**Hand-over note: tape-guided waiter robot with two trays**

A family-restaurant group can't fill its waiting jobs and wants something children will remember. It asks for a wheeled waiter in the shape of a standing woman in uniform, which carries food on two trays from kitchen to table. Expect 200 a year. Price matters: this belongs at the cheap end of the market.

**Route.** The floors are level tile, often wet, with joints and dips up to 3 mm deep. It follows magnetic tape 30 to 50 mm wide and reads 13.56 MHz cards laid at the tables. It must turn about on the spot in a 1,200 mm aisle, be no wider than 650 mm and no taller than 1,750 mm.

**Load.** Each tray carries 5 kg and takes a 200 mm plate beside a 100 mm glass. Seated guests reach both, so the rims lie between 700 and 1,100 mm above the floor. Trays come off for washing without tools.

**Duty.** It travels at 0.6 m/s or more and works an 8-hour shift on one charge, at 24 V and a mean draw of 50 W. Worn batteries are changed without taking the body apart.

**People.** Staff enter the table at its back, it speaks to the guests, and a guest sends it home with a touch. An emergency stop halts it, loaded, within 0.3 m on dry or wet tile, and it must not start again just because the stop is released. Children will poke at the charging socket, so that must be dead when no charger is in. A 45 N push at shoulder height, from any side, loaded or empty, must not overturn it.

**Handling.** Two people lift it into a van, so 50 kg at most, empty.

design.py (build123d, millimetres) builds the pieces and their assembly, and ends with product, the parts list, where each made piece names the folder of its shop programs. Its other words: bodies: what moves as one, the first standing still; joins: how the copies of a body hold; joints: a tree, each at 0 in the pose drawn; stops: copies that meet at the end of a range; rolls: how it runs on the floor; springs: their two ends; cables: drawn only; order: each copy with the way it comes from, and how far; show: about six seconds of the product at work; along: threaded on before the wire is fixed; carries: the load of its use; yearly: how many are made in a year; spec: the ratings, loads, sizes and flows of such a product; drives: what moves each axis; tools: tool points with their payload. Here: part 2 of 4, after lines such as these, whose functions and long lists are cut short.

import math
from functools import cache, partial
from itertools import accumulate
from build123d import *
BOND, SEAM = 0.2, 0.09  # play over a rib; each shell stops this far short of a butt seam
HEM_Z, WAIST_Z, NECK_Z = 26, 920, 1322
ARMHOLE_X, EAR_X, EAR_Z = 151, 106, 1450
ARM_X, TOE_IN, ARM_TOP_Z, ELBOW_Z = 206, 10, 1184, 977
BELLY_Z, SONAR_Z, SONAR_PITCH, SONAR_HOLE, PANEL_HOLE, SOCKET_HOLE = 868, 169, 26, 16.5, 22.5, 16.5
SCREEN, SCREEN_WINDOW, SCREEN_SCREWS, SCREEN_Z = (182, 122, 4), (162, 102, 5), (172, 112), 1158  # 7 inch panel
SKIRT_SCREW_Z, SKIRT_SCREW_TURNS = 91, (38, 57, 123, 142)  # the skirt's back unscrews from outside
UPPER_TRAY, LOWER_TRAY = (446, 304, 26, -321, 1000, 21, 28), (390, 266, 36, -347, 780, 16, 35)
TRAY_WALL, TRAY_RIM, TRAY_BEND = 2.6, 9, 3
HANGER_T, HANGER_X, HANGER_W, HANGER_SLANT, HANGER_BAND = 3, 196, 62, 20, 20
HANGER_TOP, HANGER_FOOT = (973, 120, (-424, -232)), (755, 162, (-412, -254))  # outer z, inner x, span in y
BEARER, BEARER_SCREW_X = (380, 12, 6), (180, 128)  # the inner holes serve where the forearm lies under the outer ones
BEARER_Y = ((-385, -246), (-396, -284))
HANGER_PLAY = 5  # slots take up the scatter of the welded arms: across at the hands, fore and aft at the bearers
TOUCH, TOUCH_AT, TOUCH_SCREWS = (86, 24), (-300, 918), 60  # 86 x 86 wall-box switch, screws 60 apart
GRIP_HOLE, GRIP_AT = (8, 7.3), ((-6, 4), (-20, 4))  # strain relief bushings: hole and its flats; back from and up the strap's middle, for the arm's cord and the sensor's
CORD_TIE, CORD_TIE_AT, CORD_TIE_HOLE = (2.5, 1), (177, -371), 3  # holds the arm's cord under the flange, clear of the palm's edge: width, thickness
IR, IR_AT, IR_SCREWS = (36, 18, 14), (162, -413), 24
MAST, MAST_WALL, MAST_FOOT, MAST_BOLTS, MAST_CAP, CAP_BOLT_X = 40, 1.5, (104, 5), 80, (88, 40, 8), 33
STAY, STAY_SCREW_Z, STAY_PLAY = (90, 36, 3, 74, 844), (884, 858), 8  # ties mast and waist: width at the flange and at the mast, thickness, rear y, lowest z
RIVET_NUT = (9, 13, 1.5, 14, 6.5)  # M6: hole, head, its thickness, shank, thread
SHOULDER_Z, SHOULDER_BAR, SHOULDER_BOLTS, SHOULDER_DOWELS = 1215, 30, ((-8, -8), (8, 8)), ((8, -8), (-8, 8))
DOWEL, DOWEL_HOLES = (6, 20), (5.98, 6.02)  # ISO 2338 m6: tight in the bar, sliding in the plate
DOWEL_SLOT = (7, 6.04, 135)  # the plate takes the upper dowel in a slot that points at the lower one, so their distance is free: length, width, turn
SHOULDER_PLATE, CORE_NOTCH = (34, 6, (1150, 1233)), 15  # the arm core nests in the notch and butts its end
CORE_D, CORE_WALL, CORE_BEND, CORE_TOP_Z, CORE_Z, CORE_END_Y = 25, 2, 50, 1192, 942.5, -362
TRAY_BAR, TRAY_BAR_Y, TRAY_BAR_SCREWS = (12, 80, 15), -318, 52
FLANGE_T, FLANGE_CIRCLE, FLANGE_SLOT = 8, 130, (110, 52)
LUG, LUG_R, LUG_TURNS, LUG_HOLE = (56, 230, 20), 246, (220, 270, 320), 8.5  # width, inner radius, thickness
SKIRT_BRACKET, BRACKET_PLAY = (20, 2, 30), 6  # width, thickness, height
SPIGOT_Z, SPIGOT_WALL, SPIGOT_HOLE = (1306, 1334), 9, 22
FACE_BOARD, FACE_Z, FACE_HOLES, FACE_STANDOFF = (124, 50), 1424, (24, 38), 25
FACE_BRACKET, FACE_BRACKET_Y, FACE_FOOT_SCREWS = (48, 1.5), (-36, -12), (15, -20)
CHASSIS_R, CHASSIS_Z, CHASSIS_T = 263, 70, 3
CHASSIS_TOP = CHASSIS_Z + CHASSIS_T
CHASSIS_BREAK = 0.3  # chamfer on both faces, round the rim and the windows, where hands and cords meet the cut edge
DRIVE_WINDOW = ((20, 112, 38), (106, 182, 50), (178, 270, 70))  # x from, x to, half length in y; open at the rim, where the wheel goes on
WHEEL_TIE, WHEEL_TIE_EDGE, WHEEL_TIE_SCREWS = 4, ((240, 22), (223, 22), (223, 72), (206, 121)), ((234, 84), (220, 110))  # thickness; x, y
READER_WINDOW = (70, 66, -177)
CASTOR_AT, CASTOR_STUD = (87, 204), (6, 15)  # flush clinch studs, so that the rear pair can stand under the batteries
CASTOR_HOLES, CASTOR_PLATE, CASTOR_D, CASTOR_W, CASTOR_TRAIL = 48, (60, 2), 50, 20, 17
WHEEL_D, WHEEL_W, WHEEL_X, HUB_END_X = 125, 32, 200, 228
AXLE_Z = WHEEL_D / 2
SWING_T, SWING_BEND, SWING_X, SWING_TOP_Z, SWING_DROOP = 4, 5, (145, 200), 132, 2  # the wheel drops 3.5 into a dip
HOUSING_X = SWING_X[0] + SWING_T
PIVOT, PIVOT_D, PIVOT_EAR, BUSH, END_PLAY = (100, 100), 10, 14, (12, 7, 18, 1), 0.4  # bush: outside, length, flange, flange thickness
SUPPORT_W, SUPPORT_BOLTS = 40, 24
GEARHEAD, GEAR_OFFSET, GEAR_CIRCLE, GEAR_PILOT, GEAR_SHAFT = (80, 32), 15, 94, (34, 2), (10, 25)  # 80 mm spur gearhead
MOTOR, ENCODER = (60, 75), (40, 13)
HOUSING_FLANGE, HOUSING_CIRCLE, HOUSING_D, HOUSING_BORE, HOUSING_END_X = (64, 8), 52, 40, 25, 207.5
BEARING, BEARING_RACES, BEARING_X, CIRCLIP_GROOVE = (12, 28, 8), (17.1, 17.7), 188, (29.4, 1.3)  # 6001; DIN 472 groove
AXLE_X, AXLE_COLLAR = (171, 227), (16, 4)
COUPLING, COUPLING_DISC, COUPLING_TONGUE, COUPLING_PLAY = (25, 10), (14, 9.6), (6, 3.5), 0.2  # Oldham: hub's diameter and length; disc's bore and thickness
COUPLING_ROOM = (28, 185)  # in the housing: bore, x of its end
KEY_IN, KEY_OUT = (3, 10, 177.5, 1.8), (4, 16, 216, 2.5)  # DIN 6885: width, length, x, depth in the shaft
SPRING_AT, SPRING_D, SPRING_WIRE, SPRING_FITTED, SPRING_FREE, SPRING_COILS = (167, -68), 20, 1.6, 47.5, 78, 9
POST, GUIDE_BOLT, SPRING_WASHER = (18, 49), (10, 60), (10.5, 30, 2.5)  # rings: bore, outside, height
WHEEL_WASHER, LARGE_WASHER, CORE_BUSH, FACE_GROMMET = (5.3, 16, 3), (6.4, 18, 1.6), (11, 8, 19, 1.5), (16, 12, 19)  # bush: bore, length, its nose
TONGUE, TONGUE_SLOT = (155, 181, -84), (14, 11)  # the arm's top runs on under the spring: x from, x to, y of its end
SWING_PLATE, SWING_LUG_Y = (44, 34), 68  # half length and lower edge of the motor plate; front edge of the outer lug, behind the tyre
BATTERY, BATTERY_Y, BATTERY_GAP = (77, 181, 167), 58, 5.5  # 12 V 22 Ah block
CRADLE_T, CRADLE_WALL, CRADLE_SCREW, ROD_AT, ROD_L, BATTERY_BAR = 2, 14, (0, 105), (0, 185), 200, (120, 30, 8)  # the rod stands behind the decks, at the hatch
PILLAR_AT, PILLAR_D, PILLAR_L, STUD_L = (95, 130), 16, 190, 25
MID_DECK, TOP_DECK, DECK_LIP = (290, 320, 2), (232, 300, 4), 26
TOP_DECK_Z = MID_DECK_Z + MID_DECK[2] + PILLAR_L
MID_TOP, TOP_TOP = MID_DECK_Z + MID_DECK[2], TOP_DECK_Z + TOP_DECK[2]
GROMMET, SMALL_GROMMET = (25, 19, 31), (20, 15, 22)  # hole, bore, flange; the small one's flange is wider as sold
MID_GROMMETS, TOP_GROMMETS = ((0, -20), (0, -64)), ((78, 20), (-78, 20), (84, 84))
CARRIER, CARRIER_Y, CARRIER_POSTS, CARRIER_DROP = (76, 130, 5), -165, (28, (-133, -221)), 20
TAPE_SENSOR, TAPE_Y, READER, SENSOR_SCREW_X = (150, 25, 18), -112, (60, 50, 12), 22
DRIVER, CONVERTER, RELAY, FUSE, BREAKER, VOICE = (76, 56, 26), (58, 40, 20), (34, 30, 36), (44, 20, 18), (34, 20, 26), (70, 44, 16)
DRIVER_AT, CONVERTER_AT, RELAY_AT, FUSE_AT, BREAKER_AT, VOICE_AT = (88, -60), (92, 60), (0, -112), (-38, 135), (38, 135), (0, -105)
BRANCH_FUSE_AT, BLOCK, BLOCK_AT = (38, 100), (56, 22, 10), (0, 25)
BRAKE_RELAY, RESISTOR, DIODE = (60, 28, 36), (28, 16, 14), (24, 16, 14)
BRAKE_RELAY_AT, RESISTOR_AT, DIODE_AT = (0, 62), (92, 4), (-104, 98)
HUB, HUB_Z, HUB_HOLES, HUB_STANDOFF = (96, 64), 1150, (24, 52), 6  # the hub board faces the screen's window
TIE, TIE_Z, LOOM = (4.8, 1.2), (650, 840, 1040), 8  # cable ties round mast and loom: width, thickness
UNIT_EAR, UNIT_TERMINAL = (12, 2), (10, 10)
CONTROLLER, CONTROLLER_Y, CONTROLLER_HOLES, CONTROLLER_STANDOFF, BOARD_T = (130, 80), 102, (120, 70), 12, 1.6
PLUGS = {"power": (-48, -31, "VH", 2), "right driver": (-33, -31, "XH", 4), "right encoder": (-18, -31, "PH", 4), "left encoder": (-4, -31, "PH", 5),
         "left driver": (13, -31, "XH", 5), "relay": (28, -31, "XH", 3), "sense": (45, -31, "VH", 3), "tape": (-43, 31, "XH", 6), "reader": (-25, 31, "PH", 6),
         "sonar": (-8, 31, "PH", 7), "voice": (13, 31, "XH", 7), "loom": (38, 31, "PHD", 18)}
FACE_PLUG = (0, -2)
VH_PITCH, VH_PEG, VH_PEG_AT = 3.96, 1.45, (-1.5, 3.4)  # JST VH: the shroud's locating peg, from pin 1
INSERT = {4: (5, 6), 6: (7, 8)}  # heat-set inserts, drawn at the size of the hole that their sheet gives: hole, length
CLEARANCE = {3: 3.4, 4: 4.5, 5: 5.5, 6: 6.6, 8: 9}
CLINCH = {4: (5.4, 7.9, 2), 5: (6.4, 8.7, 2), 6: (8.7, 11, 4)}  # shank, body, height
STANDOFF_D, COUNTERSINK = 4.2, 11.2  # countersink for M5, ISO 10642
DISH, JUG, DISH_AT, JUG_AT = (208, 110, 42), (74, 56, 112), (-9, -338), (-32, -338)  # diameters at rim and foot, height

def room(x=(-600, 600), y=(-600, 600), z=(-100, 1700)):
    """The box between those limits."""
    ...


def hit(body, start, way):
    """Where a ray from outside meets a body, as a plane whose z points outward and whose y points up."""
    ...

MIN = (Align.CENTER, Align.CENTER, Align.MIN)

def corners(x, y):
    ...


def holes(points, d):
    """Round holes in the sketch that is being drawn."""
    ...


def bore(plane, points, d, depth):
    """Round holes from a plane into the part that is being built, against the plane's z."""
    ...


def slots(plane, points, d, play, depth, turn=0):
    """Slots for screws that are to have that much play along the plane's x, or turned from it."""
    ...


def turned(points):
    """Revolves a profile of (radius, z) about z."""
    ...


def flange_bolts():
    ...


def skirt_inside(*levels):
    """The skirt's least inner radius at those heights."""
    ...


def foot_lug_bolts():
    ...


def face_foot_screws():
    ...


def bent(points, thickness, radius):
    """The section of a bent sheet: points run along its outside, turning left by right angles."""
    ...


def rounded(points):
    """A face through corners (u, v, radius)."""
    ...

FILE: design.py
def along_x(sketch, x0, x1):
    """The prism of an outline in y, z."""
    return Solid.extrude(Plane.YZ.offset(x0) * sketch.face(), (x1 - x0, 0, 0))


def along_y(sketch, y0, y1):
    """The prism of an outline in x, z."""
    return Solid.extrude(Plane.XZ.offset(-y0) * sketch.face(), (0, y1 - y0, 0))


def castor_places():
    return pair(CASTOR_AT[0], -CASTOR_AT[1]) + pair(*CASTOR_AT)


def castor_bolts():
    return [(x + u, y + v) for x, y in castor_places() for u, v in corners(CASTOR_HOLES / 2, CASTOR_HOLES / 2)]


def support_bolts():
    return [(side * (sum(SWING_X) + way * SUPPORT_BOLTS) / 2, PIVOT[0]) for side in (1, -1) for way in (1, -1)]


def lug_bolts(turns):
    return [(LUG_R * math.cos(math.radians(turn)), LUG_R * math.sin(math.radians(turn))) for turn in turns]


def tie_bolts():
    return [point for x, y in WHEEL_TIE_SCREWS for point in corners(x, y)]


def chassis_nuts():
    """The clinch nuts under the chassis."""
    return support_bolts() + tie_bolts() + lug_bolts(LUG_TURNS + SKIRT_SCREW_TURNS) + [CRADLE_SCREW, ROD_AT]


def carrier_posts():
    return [(side * CARRIER_POSTS[0], y) for y in CARRIER_POSTS[1] for side in (1, -1)]


def pair(x, y):
    return [(x, y), (-x, y)]


def make_chassis():
    with BuildPart() as part:
        with BuildSketch() as plate:
            Circle(CHASSIS_R)
            for x0, x1, half in DRIVE_WINDOW:
                with Locations(*pair((x0 + x1) / 2, 0)):
                    Rectangle(x1 - x0, 2 * half, mode=Mode.SUBTRACT)
            fillet(plate.vertices(), 5)
            with Locations((0, READER_WINDOW[2])):
                RectangleRounded(*READER_WINDOW[:2], 10, mode=Mode.SUBTRACT)
            holes(chassis_nuts(), CLINCH[6][0])
            holes(castor_bolts(), CASTOR_STUD[0])
            holes(corners(*PILLAR_AT), CLEARANCE[6])
            holes(pair(*SPRING_AT), CLEARANCE[8])
            holes(carrier_posts(), CLEARANCE[4])
        extrude(amount=CHASSIS_T)
        outlines = [wire for face in part.faces().filter_by(Plane.XY) for wire in face.wires().sort_by(SortBy.LENGTH)[-2:]]
        chamfer([edge for wire in outlines for edge in wire.edges()], CHASSIS_BREAK)
    return part.part


def make_wheel_tie():  # closes the chassis's rim outside a drive wheel once that is on, and carries the foot of the skirt's seam
    edge = [(x, y, 5) for x, y in WHEEL_TIE_EDGE] + [(CHASSIS_R + 10, WHEEL_TIE_EDGE[-1][1], 0)]
    with BuildPart() as part:
        with BuildSketch():
            add(rounded([(x, -y, r) for x, y, r in edge] + edge[::-1]))
            with Locations(Rot(0, 0, 180)):
                Circle(CHASSIS_R, mode=Mode.INTERSECT)
            holes([point for point in tie_bolts() if point[0] > 0], CLEARANCE[6])
            holes([point for point in foot_lug_bolts() if point[0] > 0], CLINCH[6][0])
        extrude(amount=WHEEL_TIE)
    return part.part


@cache
def bracket_face():
    """The radius of a skirt bracket's upright, whose edges meet the inside of the skirt."""
    return math.sqrt(skirt_inside(SKIRT_SCREW_Z - 12, SKIRT_SCREW_Z, CHASSIS_TOP + SKIRT_BRACKET[2]) ** 2 - (SKIRT_BRACKET[0] / 2) ** 2)


def make_skirt_bracket():  # slid out to the skirt's back, which is screwed to it
    (width, t, high), face = SKIRT_BRACKET, bracket_face()
    with BuildPart() as part:
        add(along_y(bent([(LUG[1], 0), (face, 0), (face, high)], t, t), -width / 2, width / 2))
        fillet(part.edges().filter_by(Axis.X).group_by(Axis.Z)[-1], 4)
        slots(Plane.XY.offset(t), [(LUG_R, 0)], CLEARANCE[6], BRACKET_PLAY, t)
        bore(Plane.YZ.offset(face), [(0, SKIRT_SCREW_Z - CHASSIS_TOP)], CLINCH[5][0], t)
    return part.part


def gear_bolts():
    """y, z of the gearhead's four screws."""
    half = GEAR_CIRCLE / 2 * math.sqrt(0.5)
    return [(y, AXLE_Z + GEAR_OFFSET + z) for y, z in corners(half, half)]


def housing_bolts():
    half = HOUSING_CIRCLE / 2 * math.sqrt(0.5)
    return corners(half, half)


@cache
def make_left_swing_arm():
    (inner, outer), top, (half, foot) = SWING_X, SWING_TOP_Z, SWING_PLATE
    rear, ear, middle = PIVOT[0] + PIVOT_EAR, PIVOT[1] - PIVOT_EAR, sum(SWING_X) / 2
    plate = rounded([(rear, top + 1, 0), (rear, ear, PIVOT_EAR), (half, ear, 8), (half, foot, 6), (-half, foot, 6), (-half, top + 1, 0)])
    lug = rounded([(rear, top + 1, 0), (rear, ear, PIVOT_EAR), (SWING_LUG_Y, ear, 8), (SWING_LUG_Y, top + 1, 0)])
    with BuildPart() as part:
        add(along_y(bent([(outer, ear), (outer, top), (inner, top), (inner, foot)], SWING_T, SWING_BEND), -half, rear))
        add(along_x(plate, inner - 1, middle) + along_x(lug, middle, outer + 1), mode=Mode.INTERSECT)
        with BuildSketch(Plane.XY.offset(top)):  # the tongue, which spring and buffer press on
            add(rounded([(TONGUE[0], SWING_LUG_Y, 0), (TONGUE[0], TONGUE[2], 10), (TONGUE[1], TONGUE[2], 10), (TONGUE[1], SWING_LUG_Y, 0)]))
            with Locations(SPRING_AT):
                SlotOverall(*TONGUE_SLOT, rotation=90, mode=Mode.SUBTRACT)
        extrude(amount=-SWING_T)
        face = Plane.YZ.offset(HOUSING_X)
        bore(Plane.YZ.offset(outer), [PIVOT], BUSH[0], outer - inner)  # H7, for the bushes
        bore(face, [(0, AXLE_Z)], GEAR_PILOT[0] + 0.2, SWING_T)
        bore(face, gear_bolts(), CLEARANCE[5], SWING_T)
        with Locations(*[Plane((inner, y, AXLE_Z + z), z_dir=(-1, 0, 0)) for y, z in housing_bolts()]):
            CounterSinkHole(CLEARANCE[5] / 2, COUNTERSINK / 2, SWING_T, 90)
    return part.part


def make_right_swing_arm():
    return mirror(make_left_swing_arm(), Plane.YZ)


SUPPORT_HALF = (SWING_X[1] - SWING_X[0]) / 2 + BUSH[3] + END_PLAY + SWING_T


def make_swing_support():
    pin = PIVOT[1] - CHASSIS_TOP
    top, half = pin + PIVOT_EAR, SUPPORT_HALF
    with BuildPart() as part:
        add(along_y(bent([(-half, top), (-half, 0), (half, 0), (half, top)], SWING_T, SWING_BEND), -SUPPORT_W / 2, SUPPORT_W / 2))
        fillet(part.edges().filter_by(Axis.X).group_by(Axis.Z)[-1], PIVOT_EAR)
        bore(Plane.YZ.offset(half), [(0, pin)], PIVOT_D, 2 * half)  # H7
        bore(Plane.XY.offset(SWING_T), pair(SUPPORT_BOLTS / 2, 0), CLEARANCE[6], SWING_T)
    return part.part


def make_battery_cradle():  # a lip on each side; the rod stands between the batteries
    t, half = CRADLE_T, BATTERY[0] + BATTERY_GAP + 2 * CRADLE_T
    front, rear = BATTERY_Y - 2 * t, BATTERY_Y + BATTERY[1] + 2 * t
    with BuildPart() as part:
        add(along_x(bent([(front, CRADLE_WALL), (front, 0), (rear, 0), (rear, CRADLE_WALL)], t, t), 8 - half, half - 8))
        add(along_y(bent([(-half, CRADLE_WALL), (-half, 0), (half, 0), (half, CRADLE_WALL)], t, t), front + 40, rear - 40))
        with BuildSketch():
            with Locations(*pair(half / 2, (front + rear) / 2)):
                RectangleRounded(BATTERY[0] - 30, BATTERY[1] - 40, 10)
        extrude(amount=t, mode=Mode.SUBTRACT)
        bore(Plane.XY.offset(t), [CRADLE_SCREW, ROD_AT], CLEARANCE[6], t)
    return part.part


def make_battery_bar():  # plastic, and held by a wing nut, so that no metal is worked over the poles
    with BuildPart() as part:
        with BuildSketch():
            RectangleRounded(*BATTERY_BAR[:2], 6)
            holes([(0, 0)], CLEARANCE[6])
        extrude(amount=BATTERY_BAR[2])
    return part.part


def sensor_screws():
    return pair(SENSOR_SCREW_X, TAPE_Y) + pair(SENSOR_SCREW_X, READER_WINDOW[2])


def make_sensor_carrier():  # acetal, so that it doesn't disturb the sensors
    with BuildPart() as part:
        with BuildSketch():
            with Locations((0, CARRIER_Y)):
                RectangleRounded(*CARRIER[:2], 10)
            holes(carrier_posts(), CLEARANCE[4])
            with Locations(*sensor_screws()):
                SlotOverall(10, CLEARANCE[4], mode=Mode.SUBTRACT)
            holes([(0, TAPE_Y), (0, READER_WINDOW[2])], 12)
        extrude(amount=CARRIER[2])
    return part.part


def unit_screws(sizes, at):
    return [(at[0] + x, at[1]) for x, _ in pair((sizes[0] + UNIT_EAR[0]) / 2, 0)]


def mid_deck_screws():
    units = [*((DRIVER, at) for at in pair(*DRIVER_AT)), *((CONVERTER, at) for at in pair(*CONVERTER_AT)),
             (RELAY, RELAY_AT), *((FUSE, at) for at in (FUSE_AT, *pair(*BRANCH_FUSE_AT))), (BREAKER, BREAKER_AT), (BLOCK, BLOCK_AT),
             (BRAKE_RELAY, BRAKE_RELAY_AT), *((RESISTOR, at) for at in pair(*RESISTOR_AT)), (DIODE, DIODE_AT)]
    return [point for unit in units for point in unit_screws(*unit)]


def make_middle_deck():
    with BuildPart() as part:
        with BuildSketch():
            RectangleRounded(*MID_DECK[:2], 30)
            holes(corners(*PILLAR_AT), CLEARANCE[6])
            holes(MID_GROMMETS, GROMMET[0])
            holes(mid_deck_screws(), CLINCH[4][0])
        extrude(amount=MID_DECK[2])
    return part.part


def controller_screws():
    return [(x, CONTROLLER_Y + y) for x, y in corners(CONTROLLER_HOLES[0] / 2, CONTROLLER_HOLES[1] / 2)]


def make_top_deck():
    half, length, t = TOP_DECK[0] / 2, TOP_DECK[1], TOP_DECK[2]
    with BuildPart() as part:
        add(along_y(bent([(half, t - DECK_LIP), (half, t), (-half, t), (-half, t - DECK_LIP)], t, t + 1), -length / 2, length / 2))
        fillet(part.edges().filter_by(Axis.X).group_by(Axis.Z)[0], 6)
        for points, d in ((corners(*PILLAR_AT), CLEARANCE[6]), (corners(MAST_BOLTS / 2, MAST_BOLTS / 2), CLEARANCE[8]), (TOP_GROMMETS, SMALL_GROMMET[0]),
                          (unit_screws(VOICE, VOICE_AT), CLINCH[4][0]), (controller_screws(), STANDOFF_D)):
            bore(Plane.XY.offset(t), points, d, t)
    return part.part


def face_screws():
    return [(x, FACE_Z + z) for x, z in corners(FACE_HOLES[0] / 2, FACE_HOLES[1] / 2)]


def make_face_bracket():
    (width, t), (front, rear), top = FACE_BRACKET, FACE_BRACKET_Y, FACE_Z + FACE_BOARD[1] / 2 + 2
    with BuildPart() as part:
        add(along_x(bent([(front, top), (front, SPIGOT_Z[1]), (rear, SPIGOT_Z[1])], t, t), -width / 2, width / 2))
        fillet(part.edges().filter_by(Axis.Y).group_by(Axis.Z)[-1], 4)
        bore(Plane.XY.offset(SPIGOT_Z[1] + t), face_foot_screws(), CLEARANCE[4], t)
        bore(Plane.XZ.offset(-front), face_screws(), STANDOFF_D, t)
        bore(Plane.XZ.offset(-front), [(FACE_PLUG[0], FACE_Z + FACE_PLUG[1])], FACE_GROMMET[0], t)
    return part.part


def arm_place(side):
    """From an arm's own coordinates to the robot's; side 1 is the left arm."""
    return Pos(side * ARM_X, 0, 0) * Rot(0, 0, -side * TOE_IN)


def hand_screws(side):
    return [tuple((arm_place(side) * Pos(0, TRAY_BAR_Y + way * TRAY_BAR_SCREWS / 2, 0)).position)[:2] for way in (1, -1)]


def on_strap(back, up):
    """y, z on a hanger's strap, measured across and along it from the middle of the touch switch."""
    return tuple(Vector(TOUCH_AT) + Vector(back, up).rotate(Axis.Z, -HANGER_SLANT))[:2]


def cord_tie_holes():
    return [(CORD_TIE_AT[0], CORD_TIE_AT[1] + way * CORD_TIE_HOLE) for way in (1, -1)]


def flatted(d, flats):
    with BuildSketch(mode=Mode.PRIVATE) as outline:
        Circle(d / 2)
        Rectangle(2 * d, flats, mode=Mode.INTERSECT)
    return outline.sketch


def bearer_screws(level):
    """x, y of the left screws of the upper (0) or lower (1) tray's two bearers."""
    (outer, inner), (front, rear) = BEARER_SCREW_X, BEARER_Y[level]
    return [(outer, front), (outer if level else inner, rear)]


def ir_screws(side):
    return [(side * IR_AT[0] + x, IR_AT[1]) for x, _ in pair(IR_SCREWS / 2, 0)]


@cache
def make_left_hanger():
    (top, top_x, top_y), (foot, foot_x, foot_y), outer, t = HANGER_TOP, HANGER_FOOT, HANGER_X + HANGER_T, HANGER_T
    slant = math.radians(HANGER_SLANT)
    strap = lambda z, way: (TOUCH_AT[0] + (z - TOUCH_AT[1]) * math.tan(slant) + way * HANGER_W / 2 / math.cos(slant), z, 14)
    high, low = top - HANGER_BAND, foot + HANGER_BAND
    side_view = rounded([(top_y[0], top + 1, 0), (top_y[0], high, 6), strap(high, -1), strap(low, -1), (foot_y[0], low, 6), (foot_y[0], foot - 1, 0),
                         (foot_y[1], foot - 1, 0), (foot_y[1], low, 6), strap(low, 1), strap(high, 1), (top_y[1], high, 6), (top_y[1], top + 1, 0)])
    with BuildPart() as part:
        add(along_y(bent([(foot_x, foot), (outer, foot), (outer, top), (top_x, top)], t, t), foot_y[0], top_y[1]))
        add(along_x(side_view, top_x - 1, outer + 1), mode=Mode.INTERSECT)
        fillet([e for e in part.edges().filter_by(Axis.Z) if e.center().X < foot_x + 1], 5)
        slots(Plane.XY.offset(top), hand_screws(1), CLEARANCE[5], HANGER_PLAY, t)
        slots(Plane.XY.offset(top), bearer_screws(0), CLEARANCE[5], HANGER_PLAY, t, 90)
        bore(Plane.XY.offset(top), ir_screws(1), CLEARANCE[3], t)
        slots(Plane.XY.offset(foot + t), bearer_screws(1), CLEARANCE[5], HANGER_PLAY, t, 90)
        bore(Plane.YZ.offset(outer), [on_strap(0, way * TOUCH_SCREWS / 2) for way in (1, -1)], CLEARANCE[4], t)
        add([along_x(Pos(on_strap(*spot)) * flatted(*GRIP_HOLE), HANGER_X, outer) for spot in GRIP_AT], mode=Mode.SUBTRACT)
        bore(Plane.XY.offset(top), cord_tie_holes(), CORD_TIE_HOLE, t)
    return part.part


def make_right_hanger():
    return mirror(make_left_hanger(), Plane.YZ)


# ================================================================ skeleton
def make_bearer():
    with BuildPart() as part:
        Box(*BEARER, align=MIN)
        bore(Plane.XY.offset(BEARER[2]), [point for x in BEARER_SCREW_X for point in pair(x, 0)], 5, BEARER[2])  # M5
    return part.part


MAST_Z = (TOP_TOP + MAST_FOOT[1], SHOULDER_Z - SHOULDER_BAR / 2 - MAST_CAP[2])
MAST_CORNER, MAST_VENT, STAY_Y, STAY_TOP = 3, 24, MAST / 2 + RIVET_NUT[2], WAIST_Z - FLANGE_T
MAST_BACK = Plane((0, MAST / 2, 0), (-1, 0, 0), (0, 1, 0))


def hub_screws():
    return [(x, HUB_Z + z) for x, z in corners(HUB_HOLES[0] / 2, HUB_HOLES[1] / 2)]


def stay_screws():
    return [(0, z) for z in STAY_SCREW_Z]


def make_mast():
    with BuildPart() as part:
        with BuildSketch(Plane.XY.offset(MAST_Z[0])):
            RectangleRounded(MAST, MAST, MAST_CORNER)
            offset(amount=-MAST_WALL, mode=Mode.SUBTRACT)
        extrude(amount=MAST_Z[1] - MAST_Z[0])
        bore(MAST_BACK, hub_screws(), 3, MAST_WALL)  # M3
        bore(MAST_BACK, stay_screws(), RIVET_NUT[0], MAST_WALL)
    return part.part


def make_mast_stay():  # ties the mast to the waist, so that arms and torso move as one; tightened when the sleeves stand true
    wide, narrow, t, rear, low = STAY
    half = [(narrow / 2, low, 6), (wide / 2, STAY_TOP - 14, 6), (wide / 2, STAY_TOP + 1, 0)]
    with BuildPart() as part:
        add(along_x(bent([(rear, STAY_TOP), (STAY_Y, STAY_TOP), (STAY_Y, low - 1)], t, t), -wide / 2, wide / 2))
        add(along_y(rounded(half + [(-x, z, r) for x, z, r in half[::-1]]), 0, rear), mode=Mode.INTERSECT)
        fillet(part.edges().filter_by(Axis.Z).group_by(Axis.Y)[-1], 6)
        slots(Plane.XY.offset(STAY_TOP), flange_bolts()[1:3], CLEARANCE[6], STAY_PLAY, t, 90)
        slots(MAST_BACK.offset(RIVET_NUT[2] + t), stay_screws(), CLEARANCE[6], STAY_PLAY, t, 90)
    return part.part


def make_mast_foot():
    with BuildPart() as part:
        with BuildSketch():
            RectangleRounded(MAST_FOOT[0], MAST_FOOT[0], 10)
            holes(corners(MAST_BOLTS / 2, MAST_BOLTS / 2), CLEARANCE[8])
            holes([(0, 0)], MAST_VENT)
        extrude(amount=MAST_FOOT[1])
    return part.part


def make_mast_cap():
    with BuildPart() as part:
        with BuildSketch():
            RectangleRounded(*MAST_CAP[:2], 4)
            holes(pair(CAP_BOLT_X, 0), 8)  # M8
            holes([(0, 0)], MAST_VENT)
        extrude(amount=MAST_CAP[2])
    return part.part


SHOULDER_X = ARM_X - math.sqrt(CORE_D ** 2 - CORE_NOTCH ** 2) / 2 - SHOULDER_PLATE[1]
DOWEL_DEPTH = DOWEL[1] - SHOULDER_PLATE[1] + 1
SHOULDER_TAP = (17, 21)  # M6: depth of the thread and of its drilled hole


def blind_thread(plane, points, d, core, depths):
    """Tapped holes: the thread, then the rest of the drilled hole with its point."""
    thread, drilled = depths
    plug = turned([(0, 0), (d / 2, 0), (d / 2, -thread), (core / 2, -thread), (core / 2, -drilled), (0, -drilled - 0.3 * core)])
    add([plane * Pos(*point) * plug for point in points], mode=Mode.SUBTRACT)


def shoulder_ends():
    return [Plane((side * SHOULDER_X, 0, 0), (0, side, 0), (side, 0, 0)) for side in (1, -1)]

def make_shoulder_bar():
    with BuildPart() as part:
        Box(2 * SHOULDER_X, SHOULDER_BAR, SHOULDER_BAR)
        bore(Plane.XY.offset(SHOULDER_BAR / 2), pair(CAP_BOLT_X, 0), CLEARANCE[8], SHOULDER_BAR)
        for end in shoulder_ends():
            blind_thread(end, SHOULDER_BOLTS, 6, 5, SHOULDER_TAP)
            blind_thread(end, SHOULDER_DOWELS, DOWEL_HOLES[0], DOWEL[0] - 0.2, (DOWEL_DEPTH - 0.5, DOWEL_DEPTH))  # reamed
    return part.part


def make_shoulder_plate():  # core and tray bar are welded to it in a jig that picks up its dowel hole and slot
    width, t, (low, high) = SHOULDER_PLATE
    with BuildPart() as part:
        with BuildSketch():
            with Locations((0, (low + high) / 2 - SHOULDER_Z)):
                RectangleRounded(width, high - low, 6)
            with Locations((0, CORE_TOP_Z - SHOULDER_Z)):
                Rectangle(CORE_NOTCH, high - low, align=(Align.CENTER, Align.MAX), mode=Mode.SUBTRACT)
            holes(SHOULDER_BOLTS, CLEARANCE[6])
            holes(SHOULDER_DOWELS[:1], DOWEL_HOLES[1])
            with Locations(SHOULDER_DOWELS[1]):
                SlotOverall(*DOWEL_SLOT, mode=Mode.SUBTRACT)
        extrude(amount=t)
    return part.part


def make_arm_core():
    with BuildPart() as part:
        with BuildLine() as path:
            FilletPolyline((0, 0, CORE_TOP_Z), (0, 0, CORE_Z), (0, CORE_END_Y, CORE_Z), radius=CORE_BEND)
        with BuildSketch(Plane.XY.offset(CORE_TOP_Z)):
            Circle(CORE_D / 2)
            Circle(CORE_D / 2 - CORE_WALL, mode=Mode.SUBTRACT)
        sweep(path=path.wire())
    return part.part


def make_tray_bar():
    with BuildPart() as part:
        Box(*TRAY_BAR, align=MIN)
        bore(Plane.XY.offset(TRAY_BAR[2]), [(0, way * TRAY_BAR_SCREWS / 2) for way in (1, -1)], 5, TRAY_BAR[2])  # M5
    return part.part


# ================================================================ turned pieces of the base
PILLAR_TAP, AXLE_TAP, POST_TAP = (15, 19), (14, 17), (16, 21)  # depth of the thread and of its drilled hole
EDGE = 0.5  # lead-in chamfer


def make_pillar():
    with BuildPart() as part:
        Cylinder(PILLAR_D / 2, PILLAR_L, align=MIN)
        chamfer(part.edges().filter_by(GeomType.CIRCLE), EDGE)
        for end in (Plane.XY.offset(PILLAR_L), Plane.XY.reverse()):
            blind_thread(end, [(0, 0)], 6, 5, PILLAR_TAP)
    return part.part


def make_spring_post():  # its top ends the swing arm's droop
    with BuildPart() as part:
        Cylinder(POST[0] / 2, POST[1], align=MIN)
        chamfer(part.edges().filter_by(GeomType.CIRCLE), EDGE)
        for end in (Plane.XY.offset(POST[1]), Plane.XY.reverse()):
            blind_thread(end, [(0, 0)], 8, 6.8, POST_TAP)
    return part.part


PIN_D, PIN_GROOVE, PIN_GROOVE_Z = PIVOT_D - 0.05, (9.6, 1.1), SUPPORT_HALF + 0.3  # DIN 471 grooves
PIN_HALF = PIN_GROOVE_Z + PIN_GROOVE[1] + 2.1


def make_pivot_pin():
    r, root, z = PIN_D / 2, PIN_GROOVE[0] / 2, PIN_GROOVE_Z
    end = [(r, z), (root, z), (root, z + PIN_GROOVE[1]), (r, z + PIN_GROOVE[1]), (r, PIN_HALF - EDGE), (r - EDGE, PIN_HALF), (0, PIN_HALF)]
    with BuildPart() as part:
        add(turned([(x, -z) for x, z in end[::-1]] + end))
    return part.part


# The drive's round pieces lie along z, which is the robot's x, measured from its middle.
SEAT_END_X = BEARING_X + 2 * BEARING[2]
SHAFT_D, SEAT_D, WHEEL_SEAT_D = GEAR_SHAFT[0] - 0.03, BEARING[0] + 0.01, BEARING[0] - 0.03  # f8 in the coupling, k6 in the bearings, f7 in the wheel


def housing_profile():
    face, (flange, thick), r, seat_r, groove = HOUSING_X, HOUSING_FLANGE, HOUSING_D / 2, BEARING[1] / 2, CIRCLIP_GROOVE[0] / 2
    pilot, back = GEAR_PILOT[0] / 2, HOUSING_X - 1.5
    return [(COUPLING_ROOM[0] / 2, back), (pilot - EDGE, back), (pilot, back + EDGE), (pilot, face), (flange / 2, face), (flange / 2, face + thick), (r, face + thick),
            (r, HOUSING_END_X - EDGE), (r - EDGE, HOUSING_END_X), (seat_r + EDGE, HOUSING_END_X), (seat_r, HOUSING_END_X - EDGE),
            (seat_r, SEAT_END_X + CIRCLIP_GROOVE[1]), (groove, SEAT_END_X + CIRCLIP_GROOVE[1]), (groove, SEAT_END_X), (seat_r, SEAT_END_X),
            (seat_r, BEARING_X), (HOUSING_BORE / 2, BEARING_X), (HOUSING_BORE / 2, COUPLING_ROOM[1]), (COUPLING_ROOM[0] / 2, COUPLING_ROOM[1])]


def make_bearing_housing():
    with BuildPart() as part:
        add(turned(housing_profile()))
        bore(Plane.XY.offset(HOUSING_X + HOUSING_FLANGE[1]), housing_bolts(), 5, HOUSING_FLANGE[1])  # M5
    return part.part


def make_key(key):
    with BuildPart() as part:
        with BuildSketch():
            SlotOverall(key[1], key[0])
        extrude(amount=key[0])
    return part.part


def key_seat(key, radius):
    """The floor of a key's pocket, on the +y side of a shaft along z."""
    return Location(Plane((0, radius - key[3], key[2]), (0, 0, 1), (0, 1, 0)))


def keyway(key, radius):
    return key_seat(key, radius) * make_key(key)


def make_axle():
    (start, end), collar_r, collar = AXLE_X, AXLE_COLLAR[0] / 2, BEARING_X - AXLE_COLLAR[1]
    with BuildPart() as part:
        add(turned([(0, start), (SHAFT_D / 2 - EDGE, start), (SHAFT_D / 2, start + EDGE), (SHAFT_D / 2, collar), (collar_r, collar), (collar_r, BEARING_X),
                    (SEAT_D / 2, BEARING_X), (SEAT_D / 2, SEAT_END_X - 1), (WHEEL_SEAT_D / 2, SEAT_END_X), (WHEEL_SEAT_D / 2, end - EDGE),
                    (WHEEL_SEAT_D / 2 - EDGE, end), (0, end)]))
        add([keyway(KEY_IN, GEAR_SHAFT[0] / 2), keyway(KEY_OUT, BEARING[0] / 2)], mode=Mode.SUBTRACT)
        blind_thread(Plane.XY.offset(end), [(0, 0)], 5, 4.2, AXLE_TAP)
    return part.part


def make_spring():
    with BuildPart() as part:
        Cylinder(SPRING_D / 2, SPRING_FITTED, align=MIN)
        bore(Plane.XY.offset(SPRING_FITTED), [(0, 0)], SPRING_D - 2 * SPRING_WIRE, SPRING_FITTED)
    return part.part


# ================================================================ circuit boards, bare
def board(sizes, pitch):
    with BuildPart() as part:
        with BuildSketch():
            RectangleRounded(*sizes, 3)
            holes(corners(pitch[0] / 2, pitch[1] / 2), 3.2)
        extrude(amount=BOARD_T)
    return part.part


def make_controller():
    pegs = [(x - VH_PITCH * (pins - 1) / 2 + VH_PEG_AT[0], y + VH_PEG_AT[1]) for x, y, series, pins in PLUGS.values() if series == "VH"]
    with BuildPart() as part:
        add(board(CONTROLLER, CONTROLLER_HOLES))
        bore(Plane.XY.offset(BOARD_T), pegs, VH_PEG, BOARD_T)
    return part.part


def make_hub_board():
    return board(HUB, HUB_HOLES)


def make_face_board():
    return board(FACE_BOARD, FACE_HOLES)


# ================================================================ standard parts
HEADS = {"ISO4762": {3: (5.5, 3), 4: (7, 4), 5: (8.5, 5), 6: (10, 6), 8: (13, 8)},
         "ISO7380": {3: (5.7, 1.65), 4: (7.6, 2.2), 5: (9.5, 2.75)}}  # diameter, height
NUTS = {6: (10, 5.2), 8: (13, 6.8)}  # across flats, height
NYLON_RING = {6: (9.4, 7), 8: (12.2, 9.2)}  # of a locknut: diameter, height over all
PIN_CIRCLIP, BORE_CIRCLIP = (PIN_GROOVE[0], 13.2, 1, 2.4), (23.6, CIRCLIP_GROOVE[0], 1.2, 5.4)  # bore, outside, thickness, gap
BUTTON_NUT, SOCKET_NUT, STANDOFF_NUT, STOP_NUT = (22, 25, 3), (16, 18, 2), (4, 7, CARRIER_DROP), (22, 29, 6)  # thread, across, height


def rod(d, z0, z1, at=(0, 0)):
    return Solid.make_cylinder(d / 2, z1 - z0, Plane((*at, z0)))


def slab(length, width, z0, z1, radius, at=(0, 0)):
    with BuildPart() as part:
        with BuildSketch(Plane((*at, z0))):
            RectangleRounded(length, width, radius)
        extrude(amount=z1 - z0)
    return part.part


def hexagon(flats, z0, z1):
    with BuildPart() as part:
        with BuildSketch(Plane.XY.offset(z0)):
            RegularPolygon(flats / 2, 6, major_radius=False, rotation=30)
        extrude(amount=z1 - z0)
    return part.part


def make_ring(inner, outer, height, z=0):
    with BuildPart() as part:
        add(rod(outer, z, z + height))
        add(rod(inner, z, z + height), mode=Mode.SUBTRACT)
    return part.part


@cache
def make_screw(standard, d, length):
    head, high = HEADS[standard][d]
    crown = head / 2 - 0.3 if standard == "ISO4762" else 0.3 * head
    with BuildPart() as part:
        add(turned([(0, -length), (0.4 * d, -length), (d / 2, 0.1 * d - length), (d / 2, 0), (head / 2, 0), (head / 2, high - 0.3 if standard == "ISO4762" else 0.4),
                    (crown, high), (0, high)]))
        add(hexagon(0.45 * head if standard == "ISO4762" else 0.33 * head, 0.4 * high, high), mode=Mode.SUBTRACT)
    return part.part


def make_countersunk_screw(d, length):
    r = COUNTERSINK / 2
    with BuildPart() as part:
        add(turned([(0, -length), (0.4 * d, -length), (d / 2, 0.1 * d - length), (d / 2, d / 2 - r), (r, 0), (0, 0)]))
        add(hexagon(3, -2, 0), mode=Mode.SUBTRACT)
    return part.part


def make_nut(d, flats=None, height=None):
    with BuildPart() as part:
        add(hexagon(flats or NUTS[d][0], 0, height or NUTS[d][1]))
        add(rod(d, 0, 40), mode=Mode.SUBTRACT)
    return part.part


def make_locknut(d):
    with BuildPart() as part:
        add([make_nut(d), make_ring(d, *NYLON_RING[d])])
    return part.part


def make_wing_nut():  # DIN 315, M6
    wing = [(15, 13.8, 0), (10.2, 15.6, 0), (4, 7.8, 0)]
    with BuildPart() as part:
        add(turned([(0, 0), (6, 0), (4.8, 7.8), (0, 7.8)]))
        for side in (1, -1):
            add(along_y(rounded([(side * x, z, r) for x, z, r in [(4, 1.5, 0), (11.5, 7.2, 0), *wing]]), -1.2, 1.2))
        add(rod(6, 0, 20), mode=Mode.SUBTRACT)
    return part.part


def make_rivet_nut():  # before it is set
    hole, head, thick, shank, thread = RIVET_NUT
    with BuildPart() as part:
        add([make_ring(7.2, head, thick), make_ring(7.2, hole, shank - thread, thread - shank), make_ring(6, hole, thread, -shank)])
    return part.part


def make_hub_standoff():
    with BuildPart() as part:
        add([hexagon(5.5, 0, HUB_STANDOFF), rod(3, -6, 0)])
        add(rod(3, 1, HUB_STANDOFF), mode=Mode.SUBTRACT)
    return part.part


def make_set_screw(d, length):
    with BuildPart() as part:
        add(turned([(0, -length), (0.39 * d, -length), (d / 2, 0.12 * d - length), (d / 2, 0), (0, 0)]))
        add(hexagon(d / 2, -0.4 * length, 0), mode=Mode.SUBTRACT)
    return part.part


def make_dowel():
    r, length = DOWEL[0] / 2, DOWEL[1]
    return turned([(0, 0), (0.8 * r, 0), (r, 0.2 * r), (r, length - 0.2 * r), (0.8 * r, length), (0, length)])


def make_insert(d):
    outside, length = INSERT[d]
    return make_ring(d, outside, length, -length)


def make_threaded_rod(length):
    return rod(6, -length, 0)


def make_clinch_nut(d):
    shank, body, height = CLINCH[d]
    with BuildPart() as part:
        add([make_ring(d, body, height), make_ring(d, shank, 0.9, -0.9)])
    return part.part


def make_clinch_stud():  # its head lies flush in the sheet's far face, at z = 0
    d, length = CASTOR_STUD
    return turned([(0, 0), (d / 2, 0), (d / 2, length - 0.1 * d), (0.4 * d, length), (0, length)])


def make_circlip(bore_d, outside, thickness, gap):
    with BuildPart() as part:
        add(make_ring(bore_d, outside, thickness))
        add(room((-gap / 2, gap / 2), (0, -50)), mode=Mode.SUBTRACT)
    return part.part


def make_bush():  # sold oversize for an H7 seat; its flange lies captive between arm and support
    outside, length, flange, thick = BUSH
    with BuildPart() as part:
        add([make_ring(PIVOT_D + 0.03, flange, thick), make_ring(PIVOT_D + 0.03, outside + 0.06, length, thick - length)])
    return part.part


def make_guide_bolt():  # ISO 7379
    d, length = GUIDE_BOLT
    with BuildPart() as part:
        add([rod(8, -13, -2.8), rod(6.25, -2.8, 0), rod(d, 0, length), rod(16, length, length + 7)])
        add(hexagon(5, length + 2.8, length + 7), mode=Mode.SUBTRACT)
    return part.part


def make_core_bush():
    bore_d, length, *nose = CORE_BUSH
    with BuildPart() as part:
        add([make_ring(bore_d, *nose), make_ring(bore_d, CORE_D - 2 * CORE_WALL + 0.4, length, -length)])
    return part.part


def make_grommet(sizes, panel):
    groove, inside, outside = sizes
    with BuildPart() as part:
        add([make_ring(inside, outside, 2), make_ring(inside, groove, panel, -panel), make_ring(inside, outside, 2, -panel - 2)])
    return part.part


def make_cable_tie():  # round the mast and the loom beside it
    (width, t), half, r = TIE, MAST / 2, LOOM / 2
    with BuildPart() as part:
        with BuildSketch():
            for grow, mode in ((t, Mode.ADD), (0, Mode.SUBTRACT)):
                h, far = half + grow, half + LOOM + 0.5 + grow
                add(rounded([(x, y, MAST_CORNER + grow) for x, y in ((-h, -h), (-h, h), (half + 3 + grow, h), (far, r + grow), (far, -r - grow), (half + 3 + grow, -h))]), mode=mode)
            with Locations((-half - t, 0)):
                Rectangle(4, 7, align=(Align.MAX, Align.CENTER))
        extrude(amount=width)
    return part.part


def make_cord_tie():  # through two holes of the hanger's flange, whose underside is z = 0, and round the cord
    (width, t), half = CORD_TIE, CORD_TIE_HOLE - CORD_TIE[1] / 2
    with BuildPart() as part:
        with BuildSketch(Plane.YZ):
            for grow, mode in ((t, Mode.ADD), (0, Mode.SUBTRACT)):
                h, low, high = half + grow, -THIN_CORD - grow, HANGER_T + grow
                add(rounded([(-h, high, grow), (-h, low, 1.5 + grow), (h, low, 1.5 + grow), (h, high, grow)]), mode=mode)
            with Locations((0, HANGER_T + t / 2)):
                Rectangle(4.5, 3.5, align=(Align.CENTER, Align.MIN))
        extrude(amount=width / 2, both=True)
    return part.part


THIN_CORD, GRIP_HEAD, GRIP_TAIL = 3, (11, 9.7, 4.8), 7.2  # the cord's diameter; the bushing's head, across its flats and high; its length behind the head


def make_cord_grip():  # two hinged halves, closed round the cord and snapped into the hanger; its head stands on z = 0
    (hole, flats), land = GRIP_HOLE, -HANGER_T - 0.1
    with BuildPart() as part:
        add(turned([(0, -GRIP_TAIL), (hole / 2 - 0.9, -GRIP_TAIL), (hole / 2 + 0.5, land), (hole / 2 - 0.1, land), (hole / 2 - 0.1, 0), (0, 0)]))
        add(room(y=(0.1 - flats / 2, flats / 2 - 0.1)), mode=Mode.INTERSECT)
        with BuildSketch():
            add(flatted(*GRIP_HEAD[:2]))
        extrude(amount=GRIP_HEAD[2])
        add([rod(THIN_CORD, -GRIP_TAIL, GRIP_HEAD[2]), room(x=(-0.6, 0.6), z=(-GRIP_TAIL, 0))], mode=Mode.SUBTRACT)
    return part.part


# ================================================================ bought running gear
CASTOR_RACE, CASTOR_HUB, CASTOR_CROWN, CASTOR_BOLT = 40, 25, -10, 6
CASTOR_AXLE = Plane((0, CASTOR_TRAIL, CASTOR_D / 2 - CHASSIS_Z), (0, 1, 0), (1, 0, 0))


def make_castor_plate():
    size, t = CASTOR_PLATE
    with BuildPart() as part:
        add(slab(size, size, -t, 0, 5))
        add(turned([(0, -t), (14.5, -t), (18.5, -5.6), (4, -5.6), (4, CASTOR_CROWN - t - 0.2), (6, CASTOR_CROWN - t - 0.2), (4, -14), (0, -14)]))  # race, king pin
        bore(Plane.XY, corners(CASTOR_HOLES / 2, CASTOR_HOLES / 2), CLEARANCE[6], t)
    return part.part


def make_castor_fork():
    t, axle = CASTOR_PLATE[1], CASTOR_AXLE.origin
    half, r = CASTOR_HUB / 2 + t, CASTOR_RACE / 2
    with BuildPart() as part:
        add(along_y(bent([(half, -60), (half, CASTOR_CROWN), (-half, CASTOR_CROWN), (-half, -60)], t, 3), -r, 40))
        add(along_x(rounded([(-r, 0, 0), (-r, -18, 0), (axle.Y - 2, axle.Z - 10, 7), (axle.Y + 10, axle.Z - 5, 6), (r, -10, 0), (r, 0, 0)]), -half, half), mode=Mode.INTERSECT)
        add(turned([(0, CASTOR_CROWN), (r, CASTOR_CROWN), (18.5, -5.7), (0, -5.7)]))
        add(rod(8.2, -14, 0), mode=Mode.SUBTRACT)
        add(CASTOR_AXLE * (rod(CASTOR_BOLT, -half, half) + hexagon(10, half, half + 4) + hexagon(10, -half - 4, -half)))
    return part.part


def make_castor_wheel():
    with BuildPart() as part:
        with Locations(CASTOR_AXLE):
            Cylinder(CASTOR_D / 2, CASTOR_W)
            fillet(part.edges().filter_by(GeomType.CIRCLE), 3)
            Cylinder(7, CASTOR_HUB - 0.2)
            Cylinder(CASTOR_BOLT / 2 + 0.05, CASTOR_HUB, mode=Mode.SUBTRACT)
    return part.part


GEAR_X = SWING_X[0]
MOTOR_X = GEAR_X - GEARHEAD[1] - MOTOR[1]
MOTOR_LEADS, GEAR_TAP = (MOTOR_X + 10, 8, 6), 12  # x of the leads, half pitch of the terminals and their length along the motor
GEAR_SCREWS = [(y, z - AXLE_Z) for y, z in gear_bolts()]


def make_gearmotor_case():
    middle, top = (0, GEAR_OFFSET), GEAR_OFFSET + MOTOR[0] / 2
    with BuildPart() as part:
        add([slab(GEARHEAD[0], GEARHEAD[0], GEAR_X - GEARHEAD[1], GEAR_X, 6, middle), rod(GEAR_PILOT[0], GEAR_X, GEAR_X + GEAR_PILOT[1]),
             rod(MOTOR[0], MOTOR_X, MOTOR_X + MOTOR[1], middle), rod(ENCODER[0], MOTOR_X - ENCODER[1], MOTOR_X, middle)])
        add(room((-MOTOR_LEADS[1] - 3, MOTOR_LEADS[1] + 3), (top - 4, top + 2), (MOTOR_X, MOTOR_X + MOTOR_LEADS[2])))  # brush terminals
        bore(Plane.XY.offset(GEAR_X + GEAR_PILOT[1]), [(0, 0)], GEAR_SHAFT[0] + 0.06, 22)
        bore(Plane.XY.offset(GEAR_X), GEAR_SCREWS, 5, GEAR_TAP)
    return part.part


def make_gearmotor_shaft():  # sold with its key
    with BuildPart() as part:
        add([rod(SHAFT_D, GEAR_X - 20, GEAR_X + GEAR_SHAFT[1]), keyway((KEY_IN[0], 16, GEAR_X + 15, KEY_IN[3]), GEAR_SHAFT[0] / 2)])
    return part.part


COUPLING_KEYWAY = GEAR_SHAFT[0] / 2 + 1.4  # DIN 6885, from the axis
COUPLING_END_X = BEARING_X - AXLE_COLLAR[1]
COUPLING_DISC_X = COUPLING_END_X - COUPLING[1] - COUPLING_PLAY - COUPLING_DISC[1]
SET_SCREW, SET_SCREW_SEAT = (4, 6), Plane((0, 0, COUPLING[1] / 2), (0, 1, 0), (1, 0, 0))


def make_coupling_hub():  # the Oldham coupling takes 1 mm of offset between gearhead and axle
    (d, length), (wide, high) = COUPLING, COUPLING_TONGUE
    with BuildPart() as part:
        add(rod(d, 0, length + high))
        add([room(y=(way * wide / 2, way * d), z=(length, length + high)) for way in (1, -1)], mode=Mode.SUBTRACT)
        add([rod(GEAR_SHAFT[0], 0, length + high), room((-KEY_IN[0] / 2, KEY_IN[0] / 2), (0, COUPLING_KEYWAY))], mode=Mode.SUBTRACT)
        bore(SET_SCREW_SEAT.offset(d / 2), [(0, 0)], SET_SCREW[0], d / 2)
    return part.part


def make_coupling_disc():
    (hole, thick), half, deep = COUPLING_DISC, COUPLING_TONGUE[0] / 2 + 0.02, COUPLING_TONGUE[1]
    with BuildPart() as part:
        add(make_ring(hole, COUPLING[0], thick))
        add([room(x=(-half, half), z=(0, deep)), room(y=(-half, half), z=(thick - deep, thick))], mode=Mode.SUBTRACT)
    return part.part


TYRE_BORE = 100


def make_wheel_hub():  # dished, so that the tread lies over the bearings
    rim, inner, web = TYRE_BORE / 2, WHEEL_X - WHEEL_W / 2, HOUSING_END_X + 1.5
    with BuildPart() as part:
        add(turned([(BEARING[0] / 2, SEAT_END_X), (8.5, SEAT_END_X), (8.5, web), (rim - 5, web), (rim - 4, inner), (rim, inner), (rim, inner + WHEEL_W),
                    (16, inner + WHEEL_W), (13, HUB_END_X), (BEARING[0] / 2, HUB_END_X)]))
        add(room((-KEY_OUT[0] / 2, KEY_OUT[0] / 2), (0, BEARING[0] / 2 + 1.8)), mode=Mode.SUBTRACT)
    return part.part


def make_tyre():
    with BuildPart() as part:
        add(make_ring(TYRE_BORE, WHEEL_D, WHEEL_W, WHEEL_X - WHEEL_W / 2))
        fillet(part.edges().filter_by(GeomType.CIRCLE).sort_by(SortBy.RADIUS)[-2:], 5)
    return part.part


# ================================================================ bought electrics
BATTERY_POLE, BATTERY_STEP = (26, 169), (25, 24, 14)  # x, y of the poles; the step that each stands in
SENSOR_TAP, TOUCH_GLASS, TOUCH_TAP, TOUCH_ENTRY = 8, 3, 8, (56, 50, 8)


def make_battery():
    (wide, long, high), (step_x, step_y, step_z) = BATTERY, BATTERY_STEP
    with BuildPart() as part:
        add(slab(wide, long, 0, high, 4, (0, long / 2)))
        for x, y in pair(*BATTERY_POLE):
            add(room((math.copysign(wide / 2 - step_x, x), math.copysign(wide, x)), (long - step_y, long), (high - step_z, high)), mode=Mode.SUBTRACT)
            add(rod(12, high - step_z, high - 4, (x, y)))
    return part.part


def make_pole_boot():  # pushed over a pole and its ring tag; the lead leaves at the top
    with BuildPart() as part:
        add([make_ring(11.8, 18, BATTERY_STEP[2] - 4), make_ring(5, 18, 3, BATTERY_STEP[2] - 4)])
    return part.part


def make_unit(sizes):
    """A cased module with two ears and a row of terminals on top."""
    (length, width, height), (ear, thick), (strip, rise) = sizes, UNIT_EAR, UNIT_TERMINAL
    with BuildPart() as part:
        add([slab(length + 2 * ear, min(width, 20), 0, thick, 4), slab(length, width, 0, height, 2), slab(length - 6, strip, height, height + rise, 1)])
        bore(Plane.XY.offset(thick), unit_screws(sizes, (0, 0)), CLEARANCE[4], thick)
    return part.part


def make_floor_sensor(sizes):  # hangs under z = 0
    with BuildPart() as part:
        add(slab(sizes[0], sizes[1], -sizes[2], 0, 3))
        bore(Plane.XY, pair(SENSOR_SCREW_X, 0), 4, SENSOR_TAP)
    return part.part


SONAR_BOARD, SONAR_D, SONAR_FACE, SONAR_LENGTH = (22, 46, 1.6), 16, 0.8, 12  # HC-SR04
SONAR_DROP = (SONAR_HOLE - SONAR_D - BOND) / 2  # the cans lie on the lower sides of their holes while the silicone sets
SONAR_MESH = ((2.8, 6), (5.5, 12))  # rings of holes in each transducer's face: radius, number


def make_sonar():
    back = SONAR_FACE - SONAR_LENGTH
    with BuildPart() as part:
        add(slab(*SONAR_BOARD[:2], back - SONAR_BOARD[2], back, 2))
        for y in (SONAR_PITCH / 2, -SONAR_PITCH / 2):
            add(rod(SONAR_D, back, SONAR_FACE, (0, y)))
            bore(Plane((0, y, SONAR_FACE)), [(0, 0), *(tuple(p.position)[:2] for r, n in SONAR_MESH for p in PolarLocations(r, n).local_locations)], 2.2, 1.5)
    return part.part


BUTTON_DEPTH, STOP_DEPTH, SOCKET_DEPTH = 30, 47, 9
REED, REED_X = (14, 27, 8), 20  # width, height, depth; beside the charging socket


def make_button():
    with BuildPart() as part:
        add(turned([(0, -BUTTON_DEPTH), (8, -BUTTON_DEPTH), (8, -16), (11, -16), (11, 0), (12.5, 0), (12.5, 1), (11, 2.2), (8.7, 2.2), (8.7, 0), (9.6, 0), (9.6, -2), (0, -2)]))
    return part.part


def make_button_cap():
    with BuildPart() as part:
        add(turned([(0, -2), (9.5, -2), (9.5, 0), (8.6, 0), (8.6, 2), (5, 2.8), (0, 3)]))
    return part.part


def make_stop_body():
    with BuildPart() as part:
        add([rod(29.5, 0, 11), rod(22, -20, 0), slab(15, 15, -STOP_DEPTH, -20, 1)])
        add(rod(16.2, 3, 11), mode=Mode.SUBTRACT)
    return part.part


def make_stop_head():
    with BuildPart() as part:
        add(turned([(0, 3), (8, 3), (8, 20), (20, 24), (20, 33), (16, 37), (8, 39), (0, 39)]))
    return part.part


def make_charge_socket():  # GX16, put in from behind; its contacts are sleeves sunk in the insulator
    with BuildPart() as part:
        add([rod(16, 0, 11.5), rod(19, -2.5, 0), rod(12, -SOCKET_DEPTH, -2.5)])
        add(make_ring(11, 13, 7, 4.5), mode=Mode.SUBTRACT)
        bore(Plane.XY.offset(11.5), [tuple(p.position)[:2] for p in PolarLocations(3.2, 3).local_locations], 2, 9)
    return part.part


def make_reed_switch():  # stuck behind the skirt's wall; its magnet sits on the charger's plug
    return slab(REED[0], REED[1], -REED[2], 0, 1)


SCREEN_CASE, SCREEN_PICTURE = (160, 100, 18), (154, 86)


def make_screen():  # put in from outside; its window is the way to the loom hub, the buttons and the speaker
    with BuildPart() as part:
        add([slab(*SCREEN[:2], 0, SCREEN[2], 4), slab(*SCREEN_CASE[:2], -SCREEN_CASE[2], 0, 4)])
        add(slab(*SCREEN_PICTURE, SCREEN[2] - 1, SCREEN[2], 1), mode=Mode.SUBTRACT)
        bore(Plane.XY.offset(SCREEN[2]), corners(SCREEN_SCREWS[0] / 2, SCREEN_SCREWS[1] / 2), CLEARANCE[4], SCREEN[2])
    return part.part


def make_speaker(sizes):  # it faces +z
    d, height, magnet = sizes
    with BuildPart() as part:
        add(turned([(0, -height), (magnet / 2, -height), (magnet / 2, -0.6 * height), (d / 2, -0.25 * height), (d / 2, 0), (0.42 * d, 0), (0.15 * d, -0.25 * height), (0, -0.2 * height)]))
    return part.part


def make_touch_case():
    with BuildPart() as part:
        add(slab(TOUCH[0], TOUCH[0], 0, TOUCH[1], 5))
        fillet(part.edges().group_by(Axis.Z)[-1], 2)
        add(slab(TOUCH[0] - 14, TOUCH[0] - 14, TOUCH[1] - TOUCH_GLASS, TOUCH[1], 3), mode=Mode.SUBTRACT)
        add(slab(*TOUCH_ENTRY[:2], 0, TOUCH_ENTRY[2], 3), mode=Mode.SUBTRACT)  # the terminals' recess
        bore(Plane.XY.reverse(), [(0, way * TOUCH_SCREWS / 2) for way in (1, -1)], 4, TOUCH_TAP)
    return part.part


def make_touch_glass():
    return slab(TOUCH[0] - 14, TOUCH[0] - 14, TOUCH[1] - TOUCH_GLASS, TOUCH[1], 3)


def make_range_sensor():  # hangs under z = 0 and looks along -y
    with BuildPart() as part:
        add(slab(IR[0], IR[1], -IR[2], 0, 1.5))
        bore(Plane.XZ.offset(IR[1] / 2), pair(8, -IR[2] / 2), 7, 1)
        bore(Plane.XY, pair(IR_SCREWS / 2, 0), 3, SENSOR_TAP)
    return part.part


# ================================================================ what the robot carries
DISH_FLOOR = 6


def make_dish():
    rim, foot, high = DISH[0] / 2, DISH[1] / 2, DISH[2]
    with BuildPart() as part:
        with BuildSketch(Plane.XZ):
            with BuildLine():
                Polyline((foot, DISH_FLOOR), (0, DISH_FLOOR), (0, 0), (foot + 3, 0))
                ThreePointArc((foot + 3, 0), (rim - 15, 14), (rim, high - 2))
                ThreePointArc((rim, high - 2), (rim - 2, high), (rim - 5, high - 2))
                ThreePointArc((rim - 5, high - 2), (rim - 19, 18), (foot, DISH_FLOOR))
            make_face()
        revolve(axis=Axis.Z)
    return part.part


def make_jug():
    rim, foot, high = JUG[0] / 2, JUG[1] / 2, JUG[2]
    with BuildPart() as part:
        add(turned([(0, 0), (foot, 0), (rim, high), (0, high)]))
        with BuildSketch(Plane.XZ):  # handle
            with Locations((-rim - 4, high - 18)):
                RectangleRounded(30, 28, 10)
                RectangleRounded(23, 21, 7, mode=Mode.SUBTRACT)
        extrude(amount=6, both=True)
        add(turned([(0, 2), (foot - 2, 2), (rim - 2, high), (0, high)]), mode=Mode.SUBTRACT)
        split(bisect_by=Plane((-rim, 0, high)).rotated((0, 22, 0)), keep=Keep.BOTTOM)
    return part.part


# ================================================================ places
SIDES = (1, -1)  # left, right
UP, DOWN = Location(), Rot(180, 0, 0)
SWING_MIDDLE = sum(SWING_X) / 2
BATTERY_Z, BATTERY_X = CHASSIS_TOP + CRADLE_T, BATTERY[0] / 2 + BATTERY_GAP
BAR_TOP = BATTERY_Z + BATTERY[2] + BATTERY_BAR[2]
POST_TOP = CHASSIS_TOP + POST[1]
WASHER_Z = POST_TOP + GUIDE_BOLT[1] - SPRING_WASHER[2]
CARRIER_Z = CHASSIS_Z - CARRIER_DROP - CARRIER[2]
CONTROLLER_Z = TOP_DECK_Z + CONTROLLER_STANDOFF
FACE_Y = FACE_BRACKET_Y[0] + FACE_BRACKET[1] - FACE_STANDOFF
BEARER_Z = (HANGER_TOP[0], HANGER_FOOT[0] + HANGER_T)
TRAY_FLOOR_Z = UPPER_TRAY[4] - UPPER_TRAY[5] + TRAY_WALL
LEFT_CONVERTER, RIGHT_CONVERTER = pair(*CONVERTER_AT)


def at(points, z, turn=UP):
    return [Pos(*point, z) * turn for point in points]


def facing(side, x, y, z):
    """A place whose z points out to that side of the robot, and whose y points up."""
    return Location(Plane((side * x, y, z), (0, side, 0), (side, 0, 0)))


AXLES = [facing(side, 0, 0, AXLE_Z) for side in SIDES]
ARMS = [arm_place(side) for side in SIDES]
EARS = [facing(side, EAR_X, 0, EAR_Z) for side in SIDES]
TOUCHES = [facing(side, HANGER_X + HANGER_T, *TOUCH_AT) * Rot(0, 0, -side * HANGER_SLANT) for side in SIDES]
SHOULDERS = [facing(side, SHOULDER_X, 0, SHOULDER_Z) for side in SIDES]
COUPLING_HUBS = [axle * place for axle in AXLES for place in (Pos(0, 0, COUPLING_END_X) * Rot(0, 180, 0), Pos(0, 0, COUPLING_DISC_X - COUPLING_PLAY - COUPLING[1]) * Rot(0, 0, 90))]
HUB_SEAT = MAST_BACK.shift_origin((0, MAST / 2, HUB_Z)).offset(HUB_STANDOFF)
POLES = [(x + way * BATTERY_POLE[0], BATTERY_Y + BATTERY_POLE[1], BATTERY_Z + BATTERY[2] - 4) for x in (-BATTERY_X, BATTERY_X) for way in (-1, 1)]
FORWARD, SLEEVES = Rot(90, 0, 0), [UP, Rot(0, 0, 180)]


def bearing_on(body, spot, radii, way=1):
    """The place of a flat ring that just touches a curved skin, from outside (way 1) or inside (-1)."""
    starts = [spot.from_local_coords(p.position + Vector(0, 0, 15)) for r in radii for p in PolarLocations(r, 8).local_locations]
    height = way * max(way * spot.to_local_coords(hit(body, start, -spot.z_dir).origin).Z for start in starts)
    return Location(spot.offset(height))
